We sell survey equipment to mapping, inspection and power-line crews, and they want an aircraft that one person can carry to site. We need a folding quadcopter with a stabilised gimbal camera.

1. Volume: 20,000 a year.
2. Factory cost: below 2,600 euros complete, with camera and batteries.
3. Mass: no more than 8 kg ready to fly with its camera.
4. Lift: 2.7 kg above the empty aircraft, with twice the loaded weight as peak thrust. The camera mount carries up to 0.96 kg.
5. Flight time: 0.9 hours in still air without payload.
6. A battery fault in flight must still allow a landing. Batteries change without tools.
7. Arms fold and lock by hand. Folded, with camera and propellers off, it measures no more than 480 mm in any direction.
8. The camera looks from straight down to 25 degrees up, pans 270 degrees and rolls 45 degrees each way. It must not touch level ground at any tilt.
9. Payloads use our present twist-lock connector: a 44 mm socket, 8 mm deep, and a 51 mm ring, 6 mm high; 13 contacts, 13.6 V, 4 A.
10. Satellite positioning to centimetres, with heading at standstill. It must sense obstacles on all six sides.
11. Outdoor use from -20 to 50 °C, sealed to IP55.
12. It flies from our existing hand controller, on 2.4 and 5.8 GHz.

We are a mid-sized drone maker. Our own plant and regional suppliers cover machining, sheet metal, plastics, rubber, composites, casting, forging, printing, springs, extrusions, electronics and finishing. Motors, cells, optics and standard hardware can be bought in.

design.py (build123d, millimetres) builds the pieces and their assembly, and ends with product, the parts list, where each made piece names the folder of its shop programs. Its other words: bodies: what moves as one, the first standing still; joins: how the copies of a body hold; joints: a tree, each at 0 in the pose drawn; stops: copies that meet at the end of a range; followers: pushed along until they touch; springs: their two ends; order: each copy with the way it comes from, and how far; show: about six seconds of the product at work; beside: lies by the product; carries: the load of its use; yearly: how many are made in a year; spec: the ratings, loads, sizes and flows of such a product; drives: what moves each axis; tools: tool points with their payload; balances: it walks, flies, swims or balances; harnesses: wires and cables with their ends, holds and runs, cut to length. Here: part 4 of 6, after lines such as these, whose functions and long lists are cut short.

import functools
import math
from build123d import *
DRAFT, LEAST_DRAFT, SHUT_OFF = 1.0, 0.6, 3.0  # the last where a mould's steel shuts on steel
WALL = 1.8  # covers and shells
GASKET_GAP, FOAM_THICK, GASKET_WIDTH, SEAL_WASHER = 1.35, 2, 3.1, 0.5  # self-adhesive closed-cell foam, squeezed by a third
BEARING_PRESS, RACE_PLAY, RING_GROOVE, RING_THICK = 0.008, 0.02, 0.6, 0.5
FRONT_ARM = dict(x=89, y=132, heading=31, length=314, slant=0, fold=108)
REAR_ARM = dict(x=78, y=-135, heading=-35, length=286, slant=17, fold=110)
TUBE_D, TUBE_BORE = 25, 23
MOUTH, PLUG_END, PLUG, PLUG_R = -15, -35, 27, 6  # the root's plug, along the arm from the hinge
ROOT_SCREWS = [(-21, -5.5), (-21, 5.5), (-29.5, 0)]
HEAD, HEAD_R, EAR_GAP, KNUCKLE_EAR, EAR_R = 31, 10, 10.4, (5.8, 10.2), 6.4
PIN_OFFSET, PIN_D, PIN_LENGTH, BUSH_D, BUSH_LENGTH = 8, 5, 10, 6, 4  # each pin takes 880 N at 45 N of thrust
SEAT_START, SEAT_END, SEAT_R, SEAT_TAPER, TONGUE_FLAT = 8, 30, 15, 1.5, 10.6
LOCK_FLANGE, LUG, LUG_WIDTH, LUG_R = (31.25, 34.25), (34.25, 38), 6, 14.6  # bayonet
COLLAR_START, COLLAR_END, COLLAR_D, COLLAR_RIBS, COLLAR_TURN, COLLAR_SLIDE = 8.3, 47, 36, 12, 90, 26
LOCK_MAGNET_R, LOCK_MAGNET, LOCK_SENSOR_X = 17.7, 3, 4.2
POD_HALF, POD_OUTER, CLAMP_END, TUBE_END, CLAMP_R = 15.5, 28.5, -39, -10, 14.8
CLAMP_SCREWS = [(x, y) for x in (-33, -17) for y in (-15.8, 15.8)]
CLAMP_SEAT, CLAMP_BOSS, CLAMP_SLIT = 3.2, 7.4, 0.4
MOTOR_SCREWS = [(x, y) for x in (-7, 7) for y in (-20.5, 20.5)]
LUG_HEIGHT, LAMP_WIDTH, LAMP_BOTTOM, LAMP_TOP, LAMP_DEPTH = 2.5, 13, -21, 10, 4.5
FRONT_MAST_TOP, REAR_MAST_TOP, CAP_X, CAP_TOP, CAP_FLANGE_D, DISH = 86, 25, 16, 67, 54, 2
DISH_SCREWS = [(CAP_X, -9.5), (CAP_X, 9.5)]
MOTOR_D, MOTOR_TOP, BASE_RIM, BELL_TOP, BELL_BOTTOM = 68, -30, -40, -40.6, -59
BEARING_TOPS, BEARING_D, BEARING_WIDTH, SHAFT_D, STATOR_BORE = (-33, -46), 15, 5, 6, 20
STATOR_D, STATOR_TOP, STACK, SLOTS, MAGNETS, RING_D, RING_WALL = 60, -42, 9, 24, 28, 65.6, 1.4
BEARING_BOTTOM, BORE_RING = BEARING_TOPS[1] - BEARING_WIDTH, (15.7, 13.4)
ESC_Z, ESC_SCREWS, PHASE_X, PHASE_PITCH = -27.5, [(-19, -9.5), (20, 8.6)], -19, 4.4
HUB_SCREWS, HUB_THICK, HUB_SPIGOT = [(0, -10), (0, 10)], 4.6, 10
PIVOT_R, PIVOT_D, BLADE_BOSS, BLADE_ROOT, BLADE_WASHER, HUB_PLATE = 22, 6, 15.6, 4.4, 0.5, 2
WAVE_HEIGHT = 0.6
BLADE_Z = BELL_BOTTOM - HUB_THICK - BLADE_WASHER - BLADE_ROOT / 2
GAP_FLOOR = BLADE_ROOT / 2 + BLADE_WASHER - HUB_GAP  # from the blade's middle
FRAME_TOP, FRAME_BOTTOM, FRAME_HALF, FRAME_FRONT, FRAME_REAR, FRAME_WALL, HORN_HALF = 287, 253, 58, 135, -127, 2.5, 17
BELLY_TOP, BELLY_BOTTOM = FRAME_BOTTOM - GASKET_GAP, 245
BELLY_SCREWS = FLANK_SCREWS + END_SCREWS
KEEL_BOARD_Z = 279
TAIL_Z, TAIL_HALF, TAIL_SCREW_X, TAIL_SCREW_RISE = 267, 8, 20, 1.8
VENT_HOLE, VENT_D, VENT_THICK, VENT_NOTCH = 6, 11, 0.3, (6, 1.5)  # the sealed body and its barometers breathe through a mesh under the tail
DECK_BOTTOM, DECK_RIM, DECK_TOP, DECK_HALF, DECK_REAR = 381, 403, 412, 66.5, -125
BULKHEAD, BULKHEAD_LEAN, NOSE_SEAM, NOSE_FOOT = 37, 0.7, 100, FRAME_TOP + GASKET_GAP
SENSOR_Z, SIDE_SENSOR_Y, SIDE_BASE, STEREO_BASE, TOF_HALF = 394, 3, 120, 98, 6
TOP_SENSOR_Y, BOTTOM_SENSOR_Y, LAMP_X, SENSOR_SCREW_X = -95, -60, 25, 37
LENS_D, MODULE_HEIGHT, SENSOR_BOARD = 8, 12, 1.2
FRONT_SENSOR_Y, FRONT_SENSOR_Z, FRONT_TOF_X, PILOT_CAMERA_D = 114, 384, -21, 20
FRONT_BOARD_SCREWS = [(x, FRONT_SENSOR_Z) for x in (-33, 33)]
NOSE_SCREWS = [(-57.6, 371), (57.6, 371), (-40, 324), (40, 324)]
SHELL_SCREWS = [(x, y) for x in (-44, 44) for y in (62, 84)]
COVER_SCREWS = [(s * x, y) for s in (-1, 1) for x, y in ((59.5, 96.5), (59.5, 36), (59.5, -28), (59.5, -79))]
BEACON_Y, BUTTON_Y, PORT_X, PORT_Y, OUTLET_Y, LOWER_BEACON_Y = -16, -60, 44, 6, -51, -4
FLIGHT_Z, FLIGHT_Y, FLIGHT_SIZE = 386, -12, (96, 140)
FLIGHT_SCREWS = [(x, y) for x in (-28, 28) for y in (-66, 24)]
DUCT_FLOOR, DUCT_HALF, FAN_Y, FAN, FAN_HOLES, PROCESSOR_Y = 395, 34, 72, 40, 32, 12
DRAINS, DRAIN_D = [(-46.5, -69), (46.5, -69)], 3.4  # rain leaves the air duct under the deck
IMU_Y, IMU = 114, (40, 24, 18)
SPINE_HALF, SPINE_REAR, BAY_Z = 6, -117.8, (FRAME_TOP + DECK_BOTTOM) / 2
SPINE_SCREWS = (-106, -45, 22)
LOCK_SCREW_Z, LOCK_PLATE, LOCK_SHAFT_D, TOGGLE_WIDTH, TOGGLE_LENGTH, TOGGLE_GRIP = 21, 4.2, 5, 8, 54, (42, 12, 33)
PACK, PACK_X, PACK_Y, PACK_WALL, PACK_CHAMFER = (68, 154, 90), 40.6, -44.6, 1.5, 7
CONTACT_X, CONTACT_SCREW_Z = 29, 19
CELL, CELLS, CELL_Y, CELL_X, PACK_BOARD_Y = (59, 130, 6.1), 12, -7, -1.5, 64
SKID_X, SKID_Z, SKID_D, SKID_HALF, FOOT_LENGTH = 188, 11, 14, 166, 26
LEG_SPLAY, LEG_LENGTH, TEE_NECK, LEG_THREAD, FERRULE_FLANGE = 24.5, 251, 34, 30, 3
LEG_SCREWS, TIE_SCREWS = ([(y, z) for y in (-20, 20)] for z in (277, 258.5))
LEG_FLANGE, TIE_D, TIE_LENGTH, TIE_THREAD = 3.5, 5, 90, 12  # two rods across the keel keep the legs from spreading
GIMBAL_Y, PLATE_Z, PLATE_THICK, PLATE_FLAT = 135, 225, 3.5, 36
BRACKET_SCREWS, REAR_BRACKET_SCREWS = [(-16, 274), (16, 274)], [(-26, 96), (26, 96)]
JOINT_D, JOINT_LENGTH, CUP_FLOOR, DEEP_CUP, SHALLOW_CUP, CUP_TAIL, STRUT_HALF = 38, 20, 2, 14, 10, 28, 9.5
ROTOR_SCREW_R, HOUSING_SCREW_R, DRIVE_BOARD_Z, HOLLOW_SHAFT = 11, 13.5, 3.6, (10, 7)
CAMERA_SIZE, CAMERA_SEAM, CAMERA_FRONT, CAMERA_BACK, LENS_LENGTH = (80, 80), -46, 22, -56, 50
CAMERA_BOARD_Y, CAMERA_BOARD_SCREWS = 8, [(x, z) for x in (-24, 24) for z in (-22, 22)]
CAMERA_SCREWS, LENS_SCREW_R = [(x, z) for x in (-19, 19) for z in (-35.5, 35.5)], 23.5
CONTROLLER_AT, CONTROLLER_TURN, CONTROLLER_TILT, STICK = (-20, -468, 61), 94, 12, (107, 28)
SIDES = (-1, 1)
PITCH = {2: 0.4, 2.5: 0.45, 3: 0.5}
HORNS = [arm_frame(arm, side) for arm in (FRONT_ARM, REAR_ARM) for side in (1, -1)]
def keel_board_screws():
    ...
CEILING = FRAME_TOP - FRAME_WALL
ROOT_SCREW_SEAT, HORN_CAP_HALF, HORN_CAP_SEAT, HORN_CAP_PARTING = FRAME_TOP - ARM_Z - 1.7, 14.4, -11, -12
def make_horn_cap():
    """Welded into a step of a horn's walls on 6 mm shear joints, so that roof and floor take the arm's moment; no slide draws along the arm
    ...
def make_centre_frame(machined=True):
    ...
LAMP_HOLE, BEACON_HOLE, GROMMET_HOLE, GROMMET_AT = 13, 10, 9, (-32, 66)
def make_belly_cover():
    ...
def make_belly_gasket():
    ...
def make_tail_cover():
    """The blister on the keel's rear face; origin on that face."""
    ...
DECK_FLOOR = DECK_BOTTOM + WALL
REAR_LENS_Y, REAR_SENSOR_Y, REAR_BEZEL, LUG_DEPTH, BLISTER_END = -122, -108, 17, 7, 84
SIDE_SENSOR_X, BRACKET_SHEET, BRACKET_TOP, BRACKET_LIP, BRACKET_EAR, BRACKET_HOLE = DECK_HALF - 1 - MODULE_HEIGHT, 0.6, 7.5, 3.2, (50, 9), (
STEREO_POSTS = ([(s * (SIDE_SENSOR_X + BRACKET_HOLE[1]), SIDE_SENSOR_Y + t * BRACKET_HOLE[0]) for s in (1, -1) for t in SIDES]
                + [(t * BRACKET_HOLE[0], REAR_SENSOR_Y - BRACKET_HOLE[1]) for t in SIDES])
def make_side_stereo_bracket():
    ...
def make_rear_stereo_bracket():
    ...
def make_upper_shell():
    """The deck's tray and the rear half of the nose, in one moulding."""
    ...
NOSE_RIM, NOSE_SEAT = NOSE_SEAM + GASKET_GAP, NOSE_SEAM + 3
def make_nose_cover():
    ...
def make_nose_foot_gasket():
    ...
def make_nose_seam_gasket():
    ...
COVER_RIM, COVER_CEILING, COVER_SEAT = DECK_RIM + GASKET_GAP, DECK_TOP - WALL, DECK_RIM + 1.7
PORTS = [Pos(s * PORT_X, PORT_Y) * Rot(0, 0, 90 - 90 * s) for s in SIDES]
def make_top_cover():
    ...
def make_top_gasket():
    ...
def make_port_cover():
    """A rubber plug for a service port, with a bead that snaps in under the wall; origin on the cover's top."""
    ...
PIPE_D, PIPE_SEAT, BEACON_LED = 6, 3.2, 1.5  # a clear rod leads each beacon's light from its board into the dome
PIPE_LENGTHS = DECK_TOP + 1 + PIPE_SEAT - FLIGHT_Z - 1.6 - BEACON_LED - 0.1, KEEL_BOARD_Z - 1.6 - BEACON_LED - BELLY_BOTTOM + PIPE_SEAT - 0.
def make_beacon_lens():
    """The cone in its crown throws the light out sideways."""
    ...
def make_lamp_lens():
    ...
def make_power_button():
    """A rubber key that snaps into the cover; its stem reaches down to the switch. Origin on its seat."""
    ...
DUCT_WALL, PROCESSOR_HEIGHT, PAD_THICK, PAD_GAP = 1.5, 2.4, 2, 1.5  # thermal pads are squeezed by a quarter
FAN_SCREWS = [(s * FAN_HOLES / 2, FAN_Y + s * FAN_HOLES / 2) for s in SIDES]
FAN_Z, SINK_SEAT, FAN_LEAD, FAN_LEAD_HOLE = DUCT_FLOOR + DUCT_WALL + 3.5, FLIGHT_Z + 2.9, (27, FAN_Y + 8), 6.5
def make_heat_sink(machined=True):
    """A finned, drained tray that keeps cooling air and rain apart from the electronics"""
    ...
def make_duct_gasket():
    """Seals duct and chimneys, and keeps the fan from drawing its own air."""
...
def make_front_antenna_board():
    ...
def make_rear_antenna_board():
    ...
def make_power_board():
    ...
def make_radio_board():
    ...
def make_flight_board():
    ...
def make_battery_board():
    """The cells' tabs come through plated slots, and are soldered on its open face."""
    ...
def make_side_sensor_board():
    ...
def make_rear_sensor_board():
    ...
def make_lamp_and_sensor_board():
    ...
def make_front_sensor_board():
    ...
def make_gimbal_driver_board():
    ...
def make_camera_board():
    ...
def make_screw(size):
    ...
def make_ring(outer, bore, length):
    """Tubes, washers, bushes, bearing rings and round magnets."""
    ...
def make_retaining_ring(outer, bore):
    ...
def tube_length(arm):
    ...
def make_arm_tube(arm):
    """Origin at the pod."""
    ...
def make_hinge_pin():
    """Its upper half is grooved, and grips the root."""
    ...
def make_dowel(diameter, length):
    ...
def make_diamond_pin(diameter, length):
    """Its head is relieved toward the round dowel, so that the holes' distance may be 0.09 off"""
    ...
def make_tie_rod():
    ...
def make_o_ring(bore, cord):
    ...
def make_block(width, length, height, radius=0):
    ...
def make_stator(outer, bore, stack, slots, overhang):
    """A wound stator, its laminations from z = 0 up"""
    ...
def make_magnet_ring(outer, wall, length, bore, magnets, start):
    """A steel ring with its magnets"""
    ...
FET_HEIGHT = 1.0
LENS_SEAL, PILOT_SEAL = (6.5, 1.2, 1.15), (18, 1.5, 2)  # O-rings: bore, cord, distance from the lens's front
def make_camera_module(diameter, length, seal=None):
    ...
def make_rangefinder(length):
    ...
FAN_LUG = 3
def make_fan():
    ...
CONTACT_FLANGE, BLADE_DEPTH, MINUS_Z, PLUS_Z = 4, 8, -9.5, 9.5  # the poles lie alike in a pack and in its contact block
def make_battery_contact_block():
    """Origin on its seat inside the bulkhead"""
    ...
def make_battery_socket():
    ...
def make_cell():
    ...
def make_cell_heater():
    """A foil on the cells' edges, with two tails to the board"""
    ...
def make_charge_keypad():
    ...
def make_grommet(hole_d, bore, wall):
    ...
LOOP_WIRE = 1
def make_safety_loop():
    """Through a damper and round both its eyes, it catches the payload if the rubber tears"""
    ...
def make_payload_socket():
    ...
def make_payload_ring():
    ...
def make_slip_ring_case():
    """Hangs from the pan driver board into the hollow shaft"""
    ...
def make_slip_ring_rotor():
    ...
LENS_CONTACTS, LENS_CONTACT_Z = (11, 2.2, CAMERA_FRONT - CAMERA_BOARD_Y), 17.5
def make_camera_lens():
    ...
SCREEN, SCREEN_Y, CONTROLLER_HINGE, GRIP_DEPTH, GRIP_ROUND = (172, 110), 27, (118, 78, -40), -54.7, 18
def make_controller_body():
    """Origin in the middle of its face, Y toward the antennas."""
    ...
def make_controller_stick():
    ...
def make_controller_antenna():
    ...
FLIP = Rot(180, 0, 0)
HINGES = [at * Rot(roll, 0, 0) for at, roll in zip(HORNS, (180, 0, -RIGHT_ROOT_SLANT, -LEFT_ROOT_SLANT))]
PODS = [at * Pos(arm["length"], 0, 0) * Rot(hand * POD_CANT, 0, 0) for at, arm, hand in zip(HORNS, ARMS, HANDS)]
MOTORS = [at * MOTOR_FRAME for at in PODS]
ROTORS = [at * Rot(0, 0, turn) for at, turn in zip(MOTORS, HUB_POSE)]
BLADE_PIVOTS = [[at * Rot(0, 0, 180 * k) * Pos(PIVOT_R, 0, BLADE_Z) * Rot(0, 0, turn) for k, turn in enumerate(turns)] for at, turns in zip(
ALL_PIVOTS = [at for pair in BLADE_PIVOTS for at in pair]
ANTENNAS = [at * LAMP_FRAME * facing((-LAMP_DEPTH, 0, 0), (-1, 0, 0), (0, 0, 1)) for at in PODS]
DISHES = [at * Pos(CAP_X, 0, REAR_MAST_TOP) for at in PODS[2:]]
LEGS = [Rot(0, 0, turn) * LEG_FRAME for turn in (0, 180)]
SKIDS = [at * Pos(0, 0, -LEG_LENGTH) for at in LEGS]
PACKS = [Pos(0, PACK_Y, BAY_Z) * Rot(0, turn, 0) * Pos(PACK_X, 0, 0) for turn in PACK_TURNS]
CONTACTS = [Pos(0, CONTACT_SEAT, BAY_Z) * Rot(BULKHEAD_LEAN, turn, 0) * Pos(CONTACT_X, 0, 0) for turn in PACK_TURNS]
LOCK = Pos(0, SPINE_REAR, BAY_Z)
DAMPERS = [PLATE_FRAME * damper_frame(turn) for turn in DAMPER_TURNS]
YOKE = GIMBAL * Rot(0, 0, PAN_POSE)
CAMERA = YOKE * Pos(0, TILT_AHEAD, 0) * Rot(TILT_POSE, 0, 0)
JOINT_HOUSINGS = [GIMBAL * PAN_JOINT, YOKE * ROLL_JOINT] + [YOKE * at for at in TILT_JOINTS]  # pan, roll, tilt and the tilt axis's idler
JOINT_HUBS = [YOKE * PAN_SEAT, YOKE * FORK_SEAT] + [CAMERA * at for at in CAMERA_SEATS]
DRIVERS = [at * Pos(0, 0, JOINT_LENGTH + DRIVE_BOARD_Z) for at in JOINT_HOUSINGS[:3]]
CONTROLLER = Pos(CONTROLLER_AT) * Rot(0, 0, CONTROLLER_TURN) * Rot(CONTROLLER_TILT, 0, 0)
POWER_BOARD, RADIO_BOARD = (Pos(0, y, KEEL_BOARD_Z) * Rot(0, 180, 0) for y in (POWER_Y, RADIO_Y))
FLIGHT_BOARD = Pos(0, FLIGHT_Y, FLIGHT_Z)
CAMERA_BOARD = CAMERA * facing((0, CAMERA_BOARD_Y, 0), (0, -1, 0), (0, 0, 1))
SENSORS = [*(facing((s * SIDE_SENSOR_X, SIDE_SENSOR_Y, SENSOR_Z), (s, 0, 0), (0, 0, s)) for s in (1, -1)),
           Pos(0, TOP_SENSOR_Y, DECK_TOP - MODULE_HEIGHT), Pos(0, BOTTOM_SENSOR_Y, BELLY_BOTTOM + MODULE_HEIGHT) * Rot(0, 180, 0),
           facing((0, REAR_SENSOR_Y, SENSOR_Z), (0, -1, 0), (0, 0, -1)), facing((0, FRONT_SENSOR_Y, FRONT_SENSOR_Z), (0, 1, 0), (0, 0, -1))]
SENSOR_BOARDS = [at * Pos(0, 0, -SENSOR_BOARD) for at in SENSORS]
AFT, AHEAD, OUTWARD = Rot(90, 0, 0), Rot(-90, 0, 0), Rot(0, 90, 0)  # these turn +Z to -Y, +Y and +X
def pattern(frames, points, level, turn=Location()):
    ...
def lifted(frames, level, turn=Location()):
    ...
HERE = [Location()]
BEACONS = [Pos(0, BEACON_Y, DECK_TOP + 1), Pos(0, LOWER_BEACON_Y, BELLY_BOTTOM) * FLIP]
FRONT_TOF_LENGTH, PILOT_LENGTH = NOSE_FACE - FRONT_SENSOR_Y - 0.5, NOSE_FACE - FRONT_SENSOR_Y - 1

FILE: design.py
# Seats of the screws that pass a sealed wall; each has a sealing washer
SEALED = {"Belly screw": pattern(HERE, BELLY_SCREWS, BELLY_BOTTOM + 2.2, FLIP), "Top cover screw": pattern(HERE, COVER_SCREWS, COVER_SEAT),
          "Nose screw": [Pos(x, NOSE_SEAT, z) * AHEAD for x, z in NOSE_SCREWS], "Heat sink screw": pattern(HERE, FLIGHT_SCREWS, SINK_SEAT),
          "Contact screw, nylon patch": [at * Pos(0, -WALL, s * CONTACT_SCREW_Z) * AFT for at in CONTACTS for s in SIDES]}
PLACES = {
    "Centre frame": HERE, "Belly cover": HERE, "Upper shell": HERE, "Nose cover": HERE, "Top cover": HERE, "Heat sink": HERE,
    "Belly gasket": lifted(HERE, BELLY_TOP), "Top gasket": lifted(HERE, COVER_RIM - FOAM_THICK), "Duct gasket": lifted(HERE, COVER_CEILING - FOAM_THICK),
    "Nose foot gasket": lifted(HERE, FRAME_TOP), "Drain gasket": pattern(HERE, DRAINS, DECK_FLOOR),
    "Nose seam gasket": [Pos(0, NOSE_RIM - FOAM_THICK / 2, 0) * Rot(0, 0, turn) * AFT * Pos(0, 0, -FOAM_THICK / 2) for turn in (0, 180)],
    "Tail cover": [Pos(0, FRAME_REAR, TAIL_Z)], "Pressure vent": [Pos(0, FRAME_REAR, TAIL_Z) * AFT],
    "Port cover": lifted(PORTS, DECK_TOP),
    "Beacon lens": BEACONS, "Upper light pipe": lifted(BEACONS[:1], PIPE_SEAT, FLIP), "Lower light pipe": lifted(BEACONS[1:], PIPE_SEAT, FLIP),
    "Lamp lens": [Pos(s * LAMP_X, TOP_SENSOR_Y, DECK_TOP) for s in SIDES] + [Pos(s * LAMP_X, BOTTOM_SENSOR_Y, BELLY_BOTTOM) * FLIP for s in SIDES],
    "Power button": [Pos(0, BUTTON_Y, DECK_TOP + 1)],
    "Spine": [Pos(0, 0, BAY_Z)],
    "Lock plate": [LOCK], "Battery toggle": [LOCK * Pos(0, -LOCK_PLATE, 0)], "Toggle shaft": [LOCK * Pos(0, LOCK_SPRING["fitted_length"], 0) * AHEAD],
    "Lock spring": [LOCK * AHEAD], "Toggle pin": [LOCK * Pos(0, -LOCK_PLATE - CROSS_PIN_DEPTH, -CROSS_PIN[1] / 2)],
    "Battery contact block": CONTACTS,
    "Battery upper case": PACKS, "Battery lower case": PACKS, "Cell heater": PACKS,
    "Battery cell": [at * Pos(CELL_X, CELL_Y, (k - (CELLS - 1) / 2) * CELL[2]) for at in PACKS for k in range(CELLS)],
    "Cell pad": [at * Pos(CELL_X, CELL_Y, 0) * turn * Pos(0, 0, CELLS * CELL[2] / 2) for at in PACKS for turn in (FLIP, Location())],
    "Battery board": [at * Pos(0, PACK_BOARD_Y, 0) * AHEAD for at in PACKS],
    "Battery socket": [at * Pos(SOCKET_X, PACK[1] / 2, 0) for at in PACKS],
    "Charge keypad": [at * Pos(KEYPAD_X, -PACK[1] / 2, 0) for at in PACKS],
    "Power board": [POWER_BOARD], "Radio board": [RADIO_BOARD], "Flight board": [FLIGHT_BOARD], "Link module": [RADIO_BOARD * Pos(*LINK_MODULE_AT, 1.6)],
    "Vision processor": [Pos(0, PROCESSOR_Y, FLIGHT_Z + 1.6)],
    "Processor thermal pad": [Pos(0, PROCESSOR_Y, FLIGHT_Z + 1.6 + PROCESSOR_HEIGHT)],
    "Cooling fan": [Pos(0, FAN_Y, FAN_Z)],
    "Inertial module": [Pos(0, IMU_Y, FRAME_TOP)],
    "Side sensor board": SENSOR_BOARDS[:2], "Lamp and sensor board": SENSOR_BOARDS[2:4], "Rear sensor board": SENSOR_BOARDS[4:5], "Front sensor board": SENSOR_BOARDS[5:],
    "Side stereo bracket": [SENSORS[0], SENSORS[1] * Rot(0, 0, 180)], "Rear stereo bracket": [SENSORS[4] * Rot(0, 0, 180)],
    "Stereo bracket screw": pattern(HERE, STEREO_POSTS, SENSOR_Z + BRACKET_TOP),
    "Side vision camera": pattern(SENSORS[:2], [(s * SIDE_BASE / 2, 0) for s in SIDES], 0), "Vision camera": pattern(SENSORS[2:], [(s * STEREO_BASE / 2, 0) for s in SIDES], 0),
    "Rangefinder": SENSORS[:4], "Rear rangefinder": SENSORS[4:5], "Front rangefinder": [SENSORS[5] * Pos(FRONT_TOF_X, 0, 0) * Rot(0, 0, 90)],
    "Pilot camera": SENSORS[5:], "Pilot camera O-ring": lifted(SENSORS[5:], PILOT_LENGTH - PILOT_SEAL[2]),
    "Lens O-ring": lifted(pattern(SENSORS[2:4], [(s * x, 0) for x in (STEREO_BASE / 2, TOF_HALF) for s in SIDES], MODULE_HEIGHT)
                          + pattern(SENSORS[5:], [(s * STEREO_BASE / 2, 0) for s in SIDES], MODULE_HEIGHT)
                          + pattern(SENSORS[5:], [(FRONT_TOF_X, s * TOF_HALF) for s in SIDES], FRONT_TOF_LENGTH), -LENS_SEAL[2]),
    "Grommet": [Pos(*GROMMET_AT, BELLY_BOTTOM)], "Fan grommet": [Pos(*FAN_LEAD, DUCT_FLOOR)],
    # arms
    "Front hinge root": HINGES[:2], "Right rear hinge root": HINGES[2:3], "Left rear hinge root": HINGES[3:],
    "Root screw, thread lock": pattern([at * turn for at in HORNS for turn in (Location(), FLIP)], ROOT_SCREWS, ROOT_SCREW_SEAT), "Horn cap": HORNS,
    "Root bung": [at * Pos(PLUG_END, 0, 0) * OUTWARD for at in HORNS], "Tube bung": [at * Pos(TUBE_END, 0, 0) * Rot(0, -90, 0) for at in PODS],
    "Arm knuckle": HINGES, "Arm collar": HINGES,
    "Hinge bush": [at * Pos(0, PIN_OFFSET, 0) * turn * Pos(0, 0, KNUCKLE_EAR[1] + 0.1 - BUSH_LENGTH) for at in HINGES for turn in (Location(), FLIP)],
    "Hinge pin": [at * Pos(0, PIN_OFFSET, 0) * turn * Pos(0, 0, PIN_TOP - PIN_LENGTH) for at in HINGES for turn in (Location(), FLIP)],
    "Collar O-ring": [at * Pos((SEAT_END + LOCK_FLANGE[0]) / 2, 0, 0) * OUTWARD for at in HINGES],
    "Lock magnet": [at * Pos(COLLAR_START, -LOCK_MAGNET_R, 0) * OUTWARD for at in HINGES],
    "Lock sensor": [at * Pos(LOCK_SENSOR_X, tongue_face(LOCK_SENSOR_X), 0) * Rot(0, 0, -DRAFT) * AHEAD for at in HINGES],
    "Front arm tube": PODS[:2], "Rear arm tube": PODS[2:],
    "Pod housing": PODS, "Front mast": PODS[:2], "Rear mast": PODS[2:],
    "Clamp screw": pattern(PODS, CLAMP_SCREWS, CLAMP_SEAT),
    "Pod lamp lens": [at * LAMP_FRAME for at in PODS], "Front antenna board": ANTENNAS[:2], "Rear antenna board": ANTENNAS[2:],
    "Antenna dish": DISHES, "Antenna cap": DISHES, "Satellite antenna": lifted(DISHES, DISH + 2.4),
    "Dish screw": pattern(PODS[2:], DISH_SCREWS, REAR_MAST_TOP + DISH),
    # motors and propellers
    "Motor base": MOTORS, "Motor bell": ROTORS, "Motor shaft": ROTORS,
    "Motor stator": lifted(MOTORS, STATOR_TOP - STACK), "Motor magnet ring": lifted(ROTORS, RING_SEAT),
    "Motor bearing outer ring": [at * Pos(0, 0, z - BEARING_WIDTH) for at in MOTORS for z in BEARING_TOPS],
    "Motor bearing inner ring": [at * Pos(0, 0, z - BEARING_WIDTH) for at in ROTORS for z in BEARING_TOPS],
    "Bearing spacer": lifted(MOTORS, BEARING_TOPS[1]), "Motor retaining ring": lifted(MOTORS, BEARING_BOTTOM - RING_THICK - 0.05),
    "Shaft washer": lifted(ROTORS, BEARING_TOPS[0]), "Shaft screw, thread lock": lifted(ROTORS, BEARING_TOPS[0] + 0.5),

    "Motor screw, thread lock": pattern(MOTORS, MOTOR_SCREWS, MOTOR_TOP + LUG_HEIGHT),
    "Speed controller board": lifted(MOTORS, ESC_Z), "Drive thermal pad": pattern(MOTORS, [(-9.5, 0)], ESC_Z - FET_HEIGHT - PAD_THICK), "Speed controller screw, thread lock": pattern(MOTORS, ESC_SCREWS, ESC_Z + 1.6),
    "Propeller hub": lifted(ROTORS, BELL_BOTTOM), "Hub screw, thread lock": pattern(ROTORS, HUB_SCREWS, BELL_BOTTOM - HUB_THICK, FLIP),
    "Hub plate": lifted(ROTORS, BLADE_Z + GAP_FLOOR - HUB_PLATE),
    "Propeller blade CCW": BLADE_PIVOTS[0] + BLADE_PIVOTS[3], "Propeller blade CW": BLADE_PIVOTS[1] + BLADE_PIVOTS[2],
    "Pivot bush": lifted(ALL_PIVOTS, GAP_FLOOR),
    "Pivot washer": [at * Pos(0, 0, z) for at in ALL_PIVOTS for z in (BLADE_ROOT / 2, -BLADE_ROOT / 2 - BLADE_WASHER)], "Pivot wave spring": lifted(ALL_PIVOTS, GAP_FLOOR),
    "Pivot screw, thread lock": lifted(ALL_PIVOTS, GAP_FLOOR - HUB_PLATE, FLIP),
    # legs
    "Leg socket": LEGS, "Strut ferrule": LEGS, "Leg collar": LEGS, "Skid tee": SKIDS, "Leg strut": lifted(SKIDS, TEE_NECK),
    "Skid tube": [at * Pos(0, 4 - SKID_HALF, 0) * AHEAD for at in SKIDS],
    "Foot": [at * Pos(0, s * (SKID_HALF - 4), 0) * turn for at in SKIDS for s, turn in ((1, AHEAD), (-1, AFT))],
    **{name: [Rot(0, 0, turn) * Pos(FRAME_HALF + LEG_FLANGE, y, z) * OUTWARD for turn in (0, 180) for y, z in places]
       for name, places in (("Leg screw", LEG_SCREWS), ("Tie screw, thread lock", TIE_SCREWS))},
    "Tie rod": [Pos(0, y, z) for y, z in TIE_SCREWS], "Leg O-ring": lifted(LEGS, -FERRULE_FLANGE - LEG_GLAND[1] / 2),
    # gimbal
    "Front gimbal bracket": HERE, "Rear gimbal bracket": HERE, "Damper plate": [PLATE_FRAME], "Damper": DAMPERS, "Safety loop": DAMPERS[::3],
    "Front bracket screw": [Pos(x, FRAME_FRONT + BRACKET_PAD - 0.05, z) * AHEAD for x, z in BRACKET_SCREWS],
    "Rear bracket screw": pattern(HERE, REAR_BRACKET_SCREWS, REAR_BRACKET_Z, FLIP),
    "Payload socket": [PLATE_FRAME], "Socket screw, thread lock": pattern([PLATE_FRAME], SOCKET_SCREWS, PLATE_THICK),
    "Payload ring": [Pos(0, GIMBAL_Y, HEAD_Z + HEAD_DEPTH)], "Gimbal head": [Pos(0, GIMBAL_Y, HEAD_Z)],
    "Head screw, thread lock": pattern([Pos(0, GIMBAL_Y, 0)], HEAD_SCREWS, HEAD_Z + HEAD_DEPTH - 2, FLIP),
    "Pan motor housing": JOINT_HOUSINGS[:1], "Pan stop ring": lifted(JOINT_HOUSINGS[:1], 0.05), "Gimbal motor housing": JOINT_HOUSINGS[1:], "Gimbal motor hub": JOINT_HUBS,
    "Gimbal stator": lifted(JOINT_HOUSINGS[:3], JOINT_STATOR_Z), "Gimbal magnet ring": lifted(JOINT_HUBS[:3], JOINT_RING_Z),
    "Gimbal bearing outer ring": [at * Pos(0, 0, z) for at in JOINT_HOUSINGS for z in JOINT_BEARINGS],
    "Gimbal bearing inner ring": [at * Pos(0, 0, z) for at in JOINT_HOUSINGS for z in JOINT_BEARINGS],
    "Gimbal bearing spacer": lifted(JOINT_HOUSINGS, JOINT_BEARINGS[1] - JOINT_SPACER),
    **{name: pattern(JOINT_HOUSINGS, [at], JOINT_LENGTH + CUP_FLOOR - DOWEL[1]) for name, at in zip(("Gimbal dowel", "Gimbal diamond pin"), DOWELS)},
    "Roll weight": lifted(JOINT_HOUSINGS[3:], JOINT_LENGTH + CUP_FLOOR), "Slip ring case": JOINT_HOUSINGS[:1], "Slip ring rotor": JOINT_HUBS[:1],
    "Gimbal retaining ring": lifted(JOINT_HUBS[:3], SHAFT_RING_Z + 0.05), "Encoder magnet": lifted(JOINT_HUBS[:3], SHAFT_RING_Z + RING_GROOVE),
    "Gimbal driver board": DRIVERS, "Driver screw, thread lock": pattern(DRIVERS, HOUSING_SCREWS, DRIVE_BOARD),
    "Idler screw, thread lock": pattern(JOINT_HOUSINGS[3:], HOUSING_SCREWS, JOINT_LENGTH + DRIVE_BOARD_Z),
    "Yoke screw, thread lock": pattern(JOINT_HUBS[:2], ROTOR_SCREWS, ROTOR_FLANGE),
    "Tilt hub screw, thread lock": pattern(JOINT_HUBS[2:], ROTOR_SCREWS, ROTOR_FLANGE),
    "Pan arm": [YOKE], "Pan arm cover": [YOKE], "Roll fork": [YOKE],
    "Fork cover": [YOKE * Pos(0, 0, 0.75 - STRUT_HALF) * Rot(0, turn, 0) for turn in (0, 180)],
    "Gimbal cap": lifted([YOKE * PAN_CUP, YOKE * FORK_CUP], SHALLOW_CUP) + lifted([YOKE * at for at in (ROLL_CUP, *TILT_CUPS)], DEEP_CUP),
    "Camera body": [CAMERA], "Camera back": [CAMERA], "Camera lens": [CAMERA * Pos(0, CAMERA_FRONT, 0)],
    "Card cover": [CAMERA * CARD_DOOR], "Balance weight": [CAMERA * Pos(0, CAMERA_BACK + CAMERA_WALL, 0) * AHEAD],
    "Camera board": [CAMERA_BOARD], "Image sensor": [CAMERA_BOARD * FLIP], "Lens contact block": [CAMERA_BOARD * Pos(0, LENS_CONTACT_Z, 0) * FLIP],
    "Camera board screw, thread lock": pattern([CAMERA_BOARD], CAMERA_BOARD_SCREWS, 1.6),
    "Camera back screw, thread lock": [CAMERA * Pos(x, CAMERA_SEAM - 2, z) * AFT for x, z in CAMERA_SCREWS],
    "Lens screw, thread lock": [CAMERA * Pos(x, CAMERA_FRONT - LENS_MOUNT - CAMERA_WALL, z) * AFT for x, z in LENS_SCREWS],
    # screws of the body
    "Sealing washer": [at for seats in SEALED.values() for at in seats], **{name: lifted(seats, SEAL_WASHER) for name, seats in SEALED.items()},
    "Keel board screw": pattern(HERE, keel_board_screws(), KEEL_BOARD_Z - 1.6, FLIP),
    "Sensor screw": pattern(SENSORS[2:4], SENSOR_HOLES, 0) + [Pos(x, FRONT_SENSOR_Y - SENSOR_BOARD, z) * AFT for x, z in FRONT_BOARD_SCREWS],
    "Spine screw": [Pos(0, y, z) * turn for z, turn in ((CEILING, FLIP), (DECK_FLOOR, Location())) for y in SPINE_SCREWS],
    "Shell screw": pattern(HERE, SHELL_SCREWS, NOSE_FOOT + WALL),
    "Lock screw": [LOCK * Pos(0, -LOCK_SEAT, s * LOCK_SCREW_Z) * AFT for s in SIDES],
    "Fan screw, thread lock": pattern(HERE, FAN_SCREWS, FAN_Z + FAN_LUG),
    "Tail screw": [Pos(s * TAIL_SCREW_X, FRAME_REAR - 2, TAIL_Z + TAIL_SCREW_RISE) * AFT for s in SIDES],
    # hand controller
    "Controller body": [CONTROLLER], "Controller screen": [CONTROLLER * Pos(0, SCREEN_Y, 0)],
    "Controller stick": pattern([CONTROLLER], [(s * STICK[0], STICK[1]) for s in SIDES], 5),
    "Controller antenna": [CONTROLLER * Pos(s * CONTROLLER_HINGE[0], *CONTROLLER_HINGE[1:]) * Rot(-lean, 0, 0) for s, lean in ((-1, 42), (1, 54))],
}
STRUT_LENGTH, SKID_LENGTH = LEG_LENGTH - TEE_NECK - FERRULE_FLANGE, 2 * (SKID_HALF - 4)
SCREWS = {
    "Root screw, thread lock": "ISO7380 M3x6", "Clamp screw": "TAPPING 2.2x9.5", "Dish screw": "TAPPING 2.2x6.5", "Shaft screw, thread lock": "ISO7380 M3x6",
    "Motor screw, thread lock": "ISO7380 M3x8", "Speed controller screw, thread lock": "ISO4762 M2x6", "Hub screw, thread lock": "ISO7380 M3x8",
    "Pivot screw, thread lock": "ISO7380 M3x6", "Leg screw": "TAPPING 2.9x13", "Front bracket screw": "TAPPING 2.9x13", "Rear bracket screw": "TAPPING 2.9x9.5",
    "Socket screw, thread lock": "ISO7380 M2.5x8", "Head screw, thread lock": "ISO4762 M2x6", "Driver screw, thread lock": "ISO4762 M2x8", "Idler screw, thread lock": "ISO4762 M2x6", "Yoke screw, thread lock": "ISO4762 M2x6",
    "Tilt hub screw, thread lock": "ISO4762 M2x6", "Camera board screw, thread lock": "ISO4762 M2x6", "Camera back screw, thread lock": "ISO4762 M2x6", "Lens screw, thread lock": "ISO4762 M2x8",
    "Belly screw": "TAPPING 2.2x9.5", "Keel board screw": "TAPPING 2.2x6.5", "Sensor screw": "TAPPING 2.2x6.5", "Stereo bracket screw": "TAPPING 2.2x6.5", "Spine screw": "TAPPING 2.9x9.5",
    "Shell screw": "TAPPING 2.2x9.5", "Contact screw, nylon patch": "ISO4762 M2x6", "Lock screw": "TAPPING 2.2x6.5", "Heat sink screw": "TAPPING 2.2x8", "Fan screw, thread lock": "ISO4762 M2x6",
    "Nose screw": "TAPPING 2.2x9.5", "Top cover screw": "TAPPING 2.2x8", "Tail screw": "TAPPING 2.2x9.5", "Tie screw, thread lock": "ISO7380 M3x25",
}


def copies(name, piece):
    return [at * piece for at in PLACES[name]]


def screws(name):
    return copies(name, make_screw(SCREWS[name]))


if __name__ == "__main__":
    assembly = Compound(children=[
        *copies("Centre frame", make_centre_frame()),  # Centre frame
        *copies("Horn cap", make_horn_cap()),  # Horn cap
        *copies("Belly cover", make_belly_cover()),  # Belly cover
        *copies("Upper shell", make_upper_shell()),  # Upper shell
        *copies("Nose cover", make_nose_cover()),  # Nose cover
        *copies("Top cover", make_top_cover()),  # Top cover
        *copies("Tail cover", make_tail_cover()),  # Tail cover
        *copies("Heat sink", make_heat_sink()),  # Heat sink
        *copies("Side stereo bracket", make_side_stereo_bracket()),  # Side stereo bracket
        *copies("Rear stereo bracket", make_rear_stereo_bracket()),  # Rear stereo bracket
        *copies("Belly gasket", make_belly_gasket()),  # Belly gasket
        *copies("Top gasket", make_top_gasket()),  # Top gasket
        *copies("Nose foot gasket", make_nose_foot_gasket()),  # Nose foot gasket
        *copies("Nose seam gasket", make_nose_seam_gasket()),  # Nose seam gasket
        *copies("Duct gasket", make_duct_gasket()),  # Duct gasket
        *copies("Drain gasket", make_drain_gasket()),  # Drain gasket
        *copies("Port cover", make_port_cover()),  # Port cover
        *copies("Power button", make_power_button()),  # Power button
        *copies("Beacon lens", make_beacon_lens()),  # Beacon lens
        *copies("Lamp lens", make_lamp_lens()),  # Lamp lens
        *copies("Pod lamp lens", make_pod_lamp_lens()),  # Pod lamp lens
        *copies("Spine", make_spine()),  # Spine
        *copies("Lock plate", make_lock_plate()),  # Lock plate
        *copies("Battery toggle", make_battery_toggle()),  # Battery toggle
        *copies("Toggle shaft", make_toggle_shaft()),  # Toggle shaft
        *copies("Lock spring", make_lock_spring()),  # Lock spring
        *copies("Battery upper case", make_battery_upper_case()),  # Battery upper case
        *copies("Battery lower case", make_battery_lower_case()),  # Battery lower case
        *copies("Cell pad", make_cell_pad()),  # Cell pad
        *copies("Front hinge root", make_front_hinge_root()),  # Front hinge root
        *copies("Right rear hinge root", make_right_rear_hinge_root()),  # Right rear hinge root
        *copies("Left rear hinge root", make_left_rear_hinge_root()),  # Left rear hinge root
        *copies("Arm knuckle", make_arm_knuckle()),  # Arm knuckle
        *copies("Arm collar", make_arm_collar()),  # Arm collar
        *copies("Root bung", make_root_bung()),  # Root bung
        *copies("Tube bung", make_tube_bung()),  # Tube bung
        *copies("Pod housing", make_pod_housing()),  # Pod housing
        *copies("Front mast", make_front_mast()),  # Front mast
        *copies("Rear mast", make_rear_mast()),  # Rear mast
        *copies("Antenna dish", make_antenna_dish()),  # Antenna dish
        *copies("Antenna cap", make_antenna_cap()),  # Antenna cap
        *copies("Motor base", make_motor_base()),  # Motor base
        *copies("Motor bell", make_motor_bell()),  # Motor bell
        *copies("Motor shaft", make_motor_shaft()),  # Motor shaft
        *copies("Bearing spacer", make_bearing_spacer()),  # Bearing spacer
        *copies("Propeller hub", make_propeller_hub()),  # Propeller hub
        *copies("Hub plate", make_hub_plate()),  # Hub plate
        *copies("Propeller blade CCW", make_propeller_blade_ccw()),  # Propeller blade CCW
        *copies("Propeller blade CW", make_propeller_blade_cw()),  # Propeller blade CW
        *copies("Leg socket", make_leg_socket()),  # Leg socket
        *copies("Strut ferrule", make_strut_ferrule()),  # Strut ferrule
        *copies("Leg collar", make_leg_collar()),  # Leg collar
        *copies("Skid tee", make_skid_tee()),  # Skid tee
        *copies("Foot", make_foot()),  # Foot
        *copies("Front gimbal bracket", make_front_gimbal_bracket()),  # Front gimbal bracket
        *copies("Rear gimbal bracket", make_rear_gimbal_bracket()),  # Rear gimbal bracket
        *copies("Damper plate", make_damper_plate()),  # Damper plate
        *copies("Damper", make_damper()),  # Damper
        *copies("Gimbal head", make_gimbal_head()),  # Gimbal head
        *copies("Pan motor housing", make_pan_motor_housing()),  # Pan motor housing
        *copies("Pan stop ring", make_pan_stop_ring()),  # Pan stop ring
        *copies("Gimbal motor housing", make_gimbal_motor_housing()),  # Gimbal motor housing
        *copies("Gimbal motor hub", make_gimbal_motor_hub()),  # Gimbal motor hub
        *copies("Pan arm", make_pan_arm()),  # Pan arm
        *copies("Roll fork", make_roll_fork()),  # Roll fork
        *copies("Pan arm cover", make_pan_arm_cover()),  # Pan arm cover
        *copies("Fork cover", make_fork_cover()),  # Fork cover
        *copies("Gimbal cap", make_gimbal_cap()),  # Gimbal cap
        *copies("Camera body", make_camera_body()),  # Camera body
        *copies("Camera back", make_camera_back()),  # Camera back
        *copies("Card cover", make_card_cover()),  # Card cover
        *copies("Balance weight", make_balance_weight()),  # Balance weight
        *copies("Roll weight", make_roll_weight()),  # Roll weight
        *copies("Gimbal bearing spacer", make_gimbal_bearing_spacer()),  # Gimbal bearing spacer
        *copies("Speed controller board", make_speed_controller_board()),  # Speed controller board
        *copies("Front antenna board", make_front_antenna_board()),  # Front antenna board
        *copies("Rear antenna board", make_rear_antenna_board()),  # Rear antenna board
        *copies("Power board", make_power_board()),  # Power board
        *copies("Radio board", make_radio_board()),  # Radio board
        *copies("Flight board", make_flight_board()),  # Flight board
        *copies("Battery board", make_battery_board()),  # Battery board
        *copies("Side sensor board", make_side_sensor_board()),  # Side sensor board
        *copies("Rear sensor board", make_rear_sensor_board()),  # Rear sensor board
        *copies("Lamp and sensor board", make_lamp_and_sensor_board()),  # Lamp and sensor board
        *copies("Front sensor board", make_front_sensor_board()),  # Front sensor board
        *copies("Gimbal driver board", make_gimbal_driver_board()),  # Gimbal driver board
        *copies("Camera board", make_camera_board()),  # Camera board
        *copies("Toggle pin", make_ring(CROSS_PIN[0] + 0.04, 1, CROSS_PIN[1])),  # Toggle pin
        *copies("Tie rod", make_tie_rod()),  # Tie rod
        *copies("Sealing washer", make_ring(4.4, 2.2, SEAL_WASHER)),  # Sealing washer
        *copies("Cell heater", make_cell_heater()),  # Cell heater
        *copies("Link module", make_block(*LINK_MODULE)),  # Link module
        *copies("Battery contact block", make_battery_contact_block()),  # Battery contact block
        *copies("Battery cell", make_cell()),  # Battery cell
        *copies("Battery socket", make_battery_socket()),  # Battery socket
        *copies("Charge keypad", make_charge_keypad()),  # Charge keypad
        *copies("Vision processor", make_block(17, 17, PROCESSOR_HEIGHT)),  # Vision processor
        *copies("Processor thermal pad", make_block(17, 17, PAD_THICK)),  # Processor thermal pad
        *copies("Cooling fan", make_fan()),  # Cooling fan
        *copies("Inertial module", make_block(*IMU, 3)),  # Inertial module
        *copies("Side vision camera", make_camera_module(LENS_D, MODULE_HEIGHT)),  # Side vision camera
        *copies("Vision camera", make_camera_module(LENS_D, MODULE_HEIGHT, LENS_SEAL)),  # Vision camera
        *copies("Lens O-ring", make_o_ring(*LENS_SEAL[:2])),  # Lens O-ring
        *copies("Rangefinder", make_rangefinder(MODULE_HEIGHT)),  # Rangefinder
        *copies("Rear rangefinder", make_rangefinder(REAR_SENSOR_Y - DECK_REAR - 0.5)),  # Rear rangefinder
        *copies("Front rangefinder", make_rangefinder(FRONT_TOF_LENGTH)),  # Front rangefinder
        *copies("Pilot camera", make_camera_module(PILOT_CAMERA_D, PILOT_LENGTH, PILOT_SEAL)),  # Pilot camera
        *copies("Pilot camera O-ring", make_o_ring(*PILOT_SEAL[:2])),  # Pilot camera O-ring
        *copies("Grommet", make_grommet(GROMMET_HOLE, 4, WALL)),  # Grommet
        *copies("Fan grommet", make_grommet(FAN_LEAD_HOLE, 1.4, DUCT_WALL)),  # Fan grommet
        *copies("Pressure vent", make_ring(VENT_D, 0, VENT_THICK)),  # Pressure vent
        *copies("Hinge bush", make_ring(BUSH_D + 0.04, PIN_D - 0.03, BUSH_LENGTH)),  # Hinge bush
        *copies("Hinge pin", make_hinge_pin()),  # Hinge pin
        *copies("Collar O-ring", make_o_ring(TUBE_D, 1.5)),  # Collar O-ring
        *copies("Lock magnet", make_ring(LOCK_MAGNET, 0, LOCK_MAGNET)),  # Lock magnet
        *copies("Lock sensor", make_block(7, 5, 1.6)),  # Lock sensor
        *copies("Front arm tube", make_arm_tube(FRONT_ARM)),  # Front arm tube
        *copies("Rear arm tube", make_arm_tube(REAR_ARM)),  # Rear arm tube
        *copies("Satellite antenna", make_ring(36, 0, 30)),  # Satellite antenna
        *copies("Motor stator", make_stator(STATOR_D, STATOR_BORE, STACK, SLOTS, 2.5)),  # Motor stator
        *copies("Motor magnet ring", make_magnet_ring(RING_D, RING_WALL, STACK + 2, STATOR_D + 0.8, MAGNETS, 0.5)),  # Motor magnet ring
        *copies("Motor bearing outer ring", make_ring(BEARING_D, 8.95, BEARING_WIDTH)),  # Motor bearing outer ring
        *copies("Motor bearing inner ring", make_ring(8.85, SHAFT_D, BEARING_WIDTH)),  # Motor bearing inner ring
        *copies("Motor retaining ring", make_retaining_ring(*BORE_RING)),  # Motor retaining ring
        *copies("Shaft washer", make_ring(7, 3.2, 0.5)),  # Shaft washer
        *copies("Drive thermal pad", make_block(11, 12, PAD_THICK)),  # Drive thermal pad
        *copies("Pivot bush", make_pivot_bush()),  # Pivot bush
        *copies("Pivot washer", make_ring(14, PIVOT_D + 0.1, BLADE_WASHER)),  # Pivot washer
        *copies("Pivot wave spring", make_ring(12, 6.4, WAVE_HEIGHT)),  # Pivot wave spring
        *copies("Leg O-ring", make_o_ring(TUBE_D, 1)),  # Leg O-ring
        *copies("Leg strut", make_ring(TUBE_D, TUBE_BORE, STRUT_LENGTH)),  # Leg strut
        *copies("Skid tube", make_ring(SKID_D, SKID_D - 2, SKID_LENGTH)),  # Skid tube
        *copies("Safety loop", make_safety_loop()),  # Safety loop
        *copies("Payload socket", make_payload_socket()),  # Payload socket
        *copies("Payload ring", make_payload_ring()),  # Payload ring
        *copies("Gimbal stator", make_stator(JOINT_STATOR_D, JOINT_STATOR_BORE, JOINT_STACK, 12, 1)),  # Gimbal stator
        *copies("Gimbal magnet ring", make_magnet_ring(JOINT_RING[0], 1, JOINT_STATOR_Z + JOINT_STACK + 0.5 - JOINT_RING_Z, JOINT_STATOR_D + 0.6, 14, JOINT_STATOR_Z - JOINT_RING_Z)),  # Gimbal magnet ring
        *copies("Gimbal bearing outer ring", make_ring(JOINT_BEARING[1], 12.1, JOINT_BEARING[2])),  # Gimbal bearing outer ring
        *copies("Gimbal bearing inner ring", make_ring(12, JOINT_BEARING[0], JOINT_BEARING[2])),  # Gimbal bearing inner ring
        *copies("Encoder magnet", make_ring(ENCODER_D, HOLLOW_SHAFT[0] + 0.04, ENCODER_LENGTH)),  # Encoder magnet
        *copies("Gimbal retaining ring", make_retaining_ring(*SHAFT_RING)),  # Gimbal retaining ring
        *copies("Camera lens", make_camera_lens()),  # Camera lens
        *copies("Image sensor", make_block(40, 32, 5, 1)),  # Image sensor
        *copies("Lens contact block", make_block(*LENS_CONTACTS)),  # Lens contact block
        *copies("Gimbal dowel", make_dowel(*DOWEL)),  # Gimbal dowel
        *copies("Gimbal diamond pin", make_diamond_pin(*DOWEL)),  # Gimbal diamond pin
        *copies("Slip ring case", make_slip_ring_case()),  # Slip ring case
        *copies("Slip ring rotor", make_slip_ring_rotor()),  # Slip ring rotor
        *copies("Upper light pipe", make_ring(PIPE_D, 0, PIPE_LENGTHS[0])),  # Upper light pipe
        *copies("Lower light pipe", make_ring(PIPE_D, 0, PIPE_LENGTHS[1])),  # Lower light pipe
        *copies("Controller body", make_controller_body()),  # Controller body
        *copies("Controller screen", make_block(*SCREEN, 1.2, 3)),  # Controller screen
        *copies("Controller stick", make_controller_stick()),  # Controller stick
        *copies("Controller antenna", make_controller_antenna()),  # Controller antenna
        *screws("Root screw, thread lock"),  # Root screw, thread lock
        *screws("Clamp screw"),  # Clamp screw
        *screws("Dish screw"),  # Dish screw
        *screws("Shaft screw, thread lock"),  # Shaft screw, thread lock
        *screws("Motor screw, thread lock"),  # Motor screw, thread lock
        *screws("Speed controller screw, thread lock"),  # Speed controller screw, thread lock
        *screws("Hub screw, thread lock"),  # Hub screw, thread lock
        *screws("Pivot screw, thread lock"),  # Pivot screw, thread lock
        *screws("Leg screw"),  # Leg screw
        *screws("Front bracket screw"),  # Front bracket screw
        *screws("Rear bracket screw"),  # Rear bracket screw
        *screws("Socket screw, thread lock"),  # Socket screw, thread lock
        *screws("Head screw, thread lock"),  # Head screw, thread lock
        *screws("Driver screw, thread lock"),  # Driver screw, thread lock
        *screws("Idler screw, thread lock"),  # Idler screw, thread lock
        *screws("Yoke screw, thread lock"),  # Yoke screw, thread lock
        *screws("Tilt hub screw, thread lock"),  # Tilt hub screw, thread lock
        *screws("Camera board screw, thread lock"),  # Camera board screw, thread lock
        *screws("Camera back screw, thread lock"),  # Camera back screw, thread lock
        *screws("Lens screw, thread lock"),  # Lens screw, thread lock
        *screws("Belly screw"),  # Belly screw
        *screws("Keel board screw"),  # Keel board screw
        *screws("Sensor screw"),  # Sensor screw
        *screws("Stereo bracket screw"),  # Stereo bracket screw
        *screws("Spine screw"),  # Spine screw
        *screws("Shell screw"),  # Shell screw
        *screws("Contact screw, nylon patch"),  # Contact screw, nylon patch
        *screws("Lock screw"),  # Lock screw
        *screws("Heat sink screw"),  # Heat sink screw
        *screws("Fan screw, thread lock"),  # Fan screw, thread lock
        *screws("Nose screw"),  # Nose screw
        *screws("Top cover screw"),  # Top cover screw
        *screws("Tail screw"),  # Tail screw
        *screws("Tie screw, thread lock"),  # Tie screw, thread lock
    ])


# ---------------------------------------------------------------- the product
GREY, DARK, BLACK, OPAL, BOARD = "#5c6167 plastic", "#3c4046 plastic", "#24272c plastic", "clear", "#1c5c34 plastic"
PAINT, GREY_PAINT, ANODISED, STEEL, RUBBER, GREY_RUBBER = "#222428 paint", "#50545a paint", "black anodised aluminium", "stainless steel", "black rubber", "#565b61 rubber"
MADE = {
    "Centre frame": ("PA6-GF30", GREY),
    "Horn cap": ("PA6-GF30", GREY),
    "Belly cover": ("PA6-GF30", GREY),
    "Upper shell": ("PC-ABS", GREY),
    "Nose cover": ("PC-ABS", GREY),
    "Top cover": ("PC-ABS", GREY),
    "Tail cover": ("PC-ABS", GREY),
    "Heat sink": ("aluminium A380", PAINT),
    "Side stereo bracket": ("stainless steel 304", STEEL),
    "Rear stereo bracket": ("stainless steel 304", STEEL),
    "Belly gasket": ("foam", GREY_RUBBER),
    "Top gasket": ("foam", GREY_RUBBER),
    "Nose foot gasket": ("foam", GREY_RUBBER),
    "Nose seam gasket": ("foam", GREY_RUBBER),
    "Duct gasket": ("foam", RUBBER),
    "Drain gasket": ("foam", RUBBER),
    "Port cover": ("silicone", GREY_RUBBER),
    "Power button": ("silicone", GREY_RUBBER),
    "Beacon lens": ("PC", OPAL),
    "Lamp lens": ("PC", OPAL),
    "Pod lamp lens": ("PC", OPAL),
    "Spine": ("PA6-GF30", GREY),
    "Lock plate": ("PA6-GF30", GREY),
    "Battery toggle": ("PA6-GF30", BLACK),
    "Toggle shaft": ("stainless steel 304", STEEL),
    "Lock spring": ("stainless steel 304", STEEL),
    "Battery upper case": ("PC V0", BLACK),
    "Battery lower case": ("PC V0", BLACK),
    "Cell pad": ("foam", RUBBER),
    "Front hinge root": ("aluminium A380", GREY_PAINT),
    "Right rear hinge root": ("aluminium A380", GREY_PAINT),
    "Left rear hinge root": ("aluminium A380", GREY_PAINT),
    "Arm knuckle": ("aluminium A380", GREY_PAINT),
    "Arm collar": ("PA6-GF30", BLACK),
    "Root bung": ("silicone", RUBBER),
    "Tube bung": ("silicone", RUBBER),
    "Pod housing": ("PA6-GF30", BLACK),
    "Front mast": ("PC", BLACK),
    "Rear mast": ("PC", BLACK),
    "Antenna dish": ("PC", DARK),
    "Antenna cap": ("PC", DARK),
    "Motor base": ("aluminium A380", PAINT),
    "Motor bell": ("aluminium A380", PAINT),
    "Motor shaft": ("stainless steel 303", STEEL),
    "Bearing spacer": ("aluminium 6061-T6", "aluminium"),
    "Propeller hub": ("aluminium A380", PAINT),
    "Pivot bush": ("stainless steel 304", STEEL),
    "Hub plate": ("aluminium 6061-T6", ANODISED),
    "Propeller blade CCW": ("PA6-GF30", DARK),
    "Propeller blade CW": ("PA6-GF30", DARK),
    "Leg socket": ("aluminium A380", GREY_PAINT),
    "Strut ferrule": ("PA6-GF30", BLACK),
    "Leg collar": ("PA6-GF30", BLACK),
    "Skid tee": ("PA6-GF30", BLACK),
    "Foot": ("rubber EPDM", RUBBER),
    "Front gimbal bracket": ("aluminium A380", GREY_PAINT),
    "Rear gimbal bracket": ("aluminium A380", GREY_PAINT),
    "Damper plate": ("aluminium A380", GREY_PAINT),
    "Damper": ("silicone", RUBBER),
    "Gimbal head": ("aluminium A380", PAINT),
    "Pan motor housing": ("aluminium A380", PAINT),
    "Pan stop ring": ("PA6-GF30", BLACK),
    "Gimbal motor housing": ("aluminium A380", PAINT),
    "Gimbal motor hub": ("aluminium 6061-T6", ANODISED),
    "Pan arm": ("aluminium A380", PAINT),
    "Roll fork": ("aluminium A380", PAINT),
    "Pan arm cover": ("PC-ABS", BLACK),
    "Fork cover": ("PC-ABS", BLACK),
    "Gimbal cap": ("PC-ABS", BLACK),
    "Camera body": ("aluminium A380", PAINT),
    "Camera back": ("aluminium A380", PAINT),
    "Card cover": ("silicone", RUBBER),
    "Balance weight": ("stainless steel 304", STEEL),
    "Roll weight": ("brass C360", "brass"),
    "Gimbal bearing spacer": ("aluminium 6061-T6", "aluminium"),
    "Speed controller board": ("FR4", BOARD),
    "Front antenna board": ("FR4", BOARD),
    "Rear antenna board": ("FR4", BOARD),
    "Power board": ("FR4", BOARD),
    "Radio board": ("FR4", BOARD),
    "Flight board": ("FR4", BOARD),
    "Battery board": ("FR4", BOARD),
    "Side sensor board": ("FR4", BOARD),
    "Rear sensor board": ("FR4", BOARD),
    "Lamp and sensor board": ("FR4", BOARD),
    "Front sensor board": ("FR4", BOARD),
    "Gimbal driver board": ("FR4", BOARD),

    "Camera board": ("FR4", BOARD),
}


def unit(name, grams, finish=BLACK, material=None, **more):
    return {"bought": name, "grams": grams, "finish": finish, **({"material": material} if material else {}), **more}


def thread(d, start, end, male=False, pitch=None):
    return {"male": male, "d": d, "pitch": pitch or PITCH[d], "from": list(start), "to": list(end)}


def threads_of(holes):
    return [thread(h["tap"], h["at"], Vector(h["at"]) + Vector(h["along"]) * h["tap_depth"], pitch=h.get("pitch")) for h in holes if "tap" in h]


def carbon_tube(outer, bore, length):
    return unit(f"carbon fibre tube {outer} x {bore} x {length}", round(math.pi / 4 * (outer ** 2 - bore ** 2) * length * 0.00155), "#34373c plastic", "carbon fibre")


LIFT_MOTOR = "frameless brushless outrunner motor 6009, 24 slots 28 poles, 130 rpm/V, 44.8 V 800 W"
GIMBAL_MOTOR = "frameless brushless gimbal motor 2807, 12 slots 14 poles, 13.6 V 11 W"
SLIP_RING = "capsule slip ring 6.5 mm, 13 ways of 1 A with one twisted pair"
TWIST_LOCK, HAND_CONTROLLER = "twist-lock payload connector, 13 contacts, 13.6 V 4 A", "hand controller with 7 inch screen, 2.4 and 5.8 GHz"
RANGEFINDER, VISION_CAMERA = "infrared time-of-flight rangefinder module, 0.1 to 8 m", "global-shutter camera module with sealed lens"
BOUGHT = {
    **{name: {"bought": size, "finish": "blackened steel", "material": "stainless steel 304"} for name, size in SCREWS.items()},
    "Toggle pin": unit("coiled spring pin %d x %d, ISO 8750" % CROSS_PIN, 0.2, STEEL, "stainless spring steel 301"), "Shaft washer": {"bought": "ISO7089 M3"},
    "Pivot wave spring": unit("wave spring 6.4 x 12 x 0.15, 1.5 free, 12 N at 0.6", 0.1, STEEL, "stainless spring steel 301", flexible=True),
    "Lock magnet": {"bought": f"MAGNET {LOCK_MAGNET}x{LOCK_MAGNET}"},
    "Collar O-ring": {"bought": f"ORING {TUBE_D}x1.5"}, "Leg O-ring": {"bought": f"ORING {TUBE_D}x1"},
    "Lens O-ring": {"bought": "ORING %gx%g" % LENS_SEAL[:2]}, "Pilot camera O-ring": {"bought": "ORING %gx%g" % PILOT_SEAL[:2]},
    "Sealing washer": unit("polyamide sealing washer 2.2 x 4.4 x 0.5", 0.01, BLACK, "PA6"),
    "Hinge pin": unit(f"half-length grooved pin {PIN_D} x {PIN_LENGTH}, ISO 8741", 1.5, STEEL, "stainless steel 303"),
    "Motor retaining ring": unit("single-turn retaining ring for a 15 mm bore, 0.5 thick", 0.2, STEEL, "stainless spring steel 301", flexible=True),
    "Gimbal retaining ring": unit("single-turn retaining ring for a 10 mm shaft, 0.5 thick", 0.1, STEEL, "stainless spring steel 301", flexible=True),
    "Tie rod": unit(f"round aluminium standoff M3, {TIE_D} x {TIE_LENGTH}", 4.4, "aluminium", "aluminium 6061-T6",
                    threads=[thread(3, (s * TIE_LENGTH / 2, 0, 0), (s * (TIE_LENGTH / 2 - TIE_THREAD), 0, 0)) for s in SIDES]),
    "Motor bearing outer ring": {"bought": "BEARING 696"}, "Motor bearing inner ring": {"bought": "BEARING 696"},
    "Gimbal bearing outer ring": unit("ball bearing 6700ZZ 10 x 15 x 4", 1.2, STEEL, "bearing steel 100Cr6"),
    "Gimbal bearing inner ring": unit("ball bearing 6700ZZ 10 x 15 x 4", 0.7, STEEL, "bearing steel 100Cr6"),
    "Hinge bush": unit("steel-backed PTFE friction bush 5 x 6 x 4", 0.2, STEEL),
    "Pivot washer": unit("PTFE thrust washer 6 x 14 x 0.5", 0.1, "white plastic", "PTFE"),
    "Front arm tube": carbon_tube(TUBE_D, TUBE_BORE, tube_length(FRONT_ARM)), "Rear arm tube": carbon_tube(TUBE_D, TUBE_BORE, tube_length(REAR_ARM)),
    "Leg strut": carbon_tube(TUBE_D, TUBE_BORE, STRUT_LENGTH), "Skid tube": carbon_tube(SKID_D, SKID_D - 2, SKID_LENGTH),
    "Motor stator": unit(LIFT_MOTOR, 108, "copper"), "Motor magnet ring": unit(LIFT_MOTOR, 37, STEEL),
    "Gimbal stator": unit(GIMBAL_MOTOR, 19, "copper"), "Gimbal magnet ring": unit(GIMBAL_MOTOR, 15, STEEL),
    "Encoder magnet": unit(f"diametric ring magnet of a magnetic encoder, {ENCODER_D} x {HOLLOW_SHAFT[0]} x {ENCODER_LENGTH}", 2.3, STEEL),
    "Battery cell": unit("lithium polymer pouch cell 3.73 V 6.6 Ah, 4C with 7C peaks, nickel-clad tabs", 99, "aluminium"),
    "Cell heater": unit("polyimide heater foil 44.8 V 40 W with a 35 C thermostat and a thermal fuse", 4, "#c9822a plastic"),
    "Link module": unit("video and control radio module, 2.4 and 5.8 GHz, 5 V 2 W", 2, STEEL),
    "Battery socket": unit("battery socket, 2 power and 4 data contacts, 60 V 60 A", 9),
    "Battery contact block": unit("battery plug with leads, 2 power and 4 data contacts, 60 V 60 A", 12,
                                  threads=[thread(2, (0, 0, s * CONTACT_SCREW_Z), (0, CONTACT_FLANGE, s * CONTACT_SCREW_Z)) for s in SIDES]),
    "Charge keypad": unit("membrane keypad with four charge lamps", 1, DARK),
    "Vision processor": unit("vision processor with memory and regulators in one package, BGA 17 x 17, 6 W", 2),
    "Processor thermal pad": unit("thermal pad 17 x 17 x 2, 5 W/mK", 1.6, "#7fa3c8 rubber", "silicone"),
    "Drive thermal pad": unit("thermal pad 11 x 12 x 2, 5 W/mK", 0.7, "#7fa3c8 rubber", "silicone"),
    "Cooling fan": unit("fan 40 x 40 x 9, 5 V 1 W, IP55", 14),
    "Inertial module": unit("damped inertial module with two IMUs, barometers and compasses, 5 V", 48, "aluminium"),
    "Side vision camera": unit(VISION_CAMERA, 2, "#0c0d10 plastic"), "Vision camera": unit(VISION_CAMERA + ", grooved barrel", 2, "#0c0d10 plastic"),
    "Rangefinder": unit(RANGEFINDER, 3, "#140c14 plastic"), "Rear rangefinder": unit(RANGEFINDER + ", 16 mm hoods", 3, "#140c14 plastic"),
    "Front rangefinder": unit(RANGEFINDER + ", 26 mm hoods", 4, "#140c14 plastic"),
    "Pilot camera": unit("1080p camera module with sealed 142 degree lens", 14, "#0c0d10 plastic"),
    "Lock sensor": unit("potted Hall sensor with leads, 1 mT", 0.3),
    "Satellite antenna": unit("multi-band helical GNSS antenna, 36 x 30", 18, "#c9a24a plastic"),
    "Grommet": unit("rubber grommet 9 x 4", 0.4, RUBBER, "rubber EPDM"), "Fan grommet": unit("rubber grommet 6.5 x 1.4", 0.3, RUBBER, "rubber EPDM"),
    "Pressure vent": unit(f"self-adhesive pressure vent of water-repellent mesh, {VENT_D} x {VENT_THICK}, 260 rayl", 0.03, BLACK, "PET"),
    "Safety loop": unit(f"stainless wire rope {LOOP_WIRE} mm with a crimped ferrule, 400 N", 0.6, STEEL, "stainless steel 316", flexible=True),
    "Payload socket": unit(TWIST_LOCK, 30, PAINT, threads=[thread(2.5, (x, y, 0), (x, y, -6)) for x, y in SOCKET_SCREWS]),
    "Payload ring": unit(TWIST_LOCK, 20, PAINT, threads=[thread(2, (x, y, 0), (x, y, 5)) for x, y in HEAD_SCREWS]),
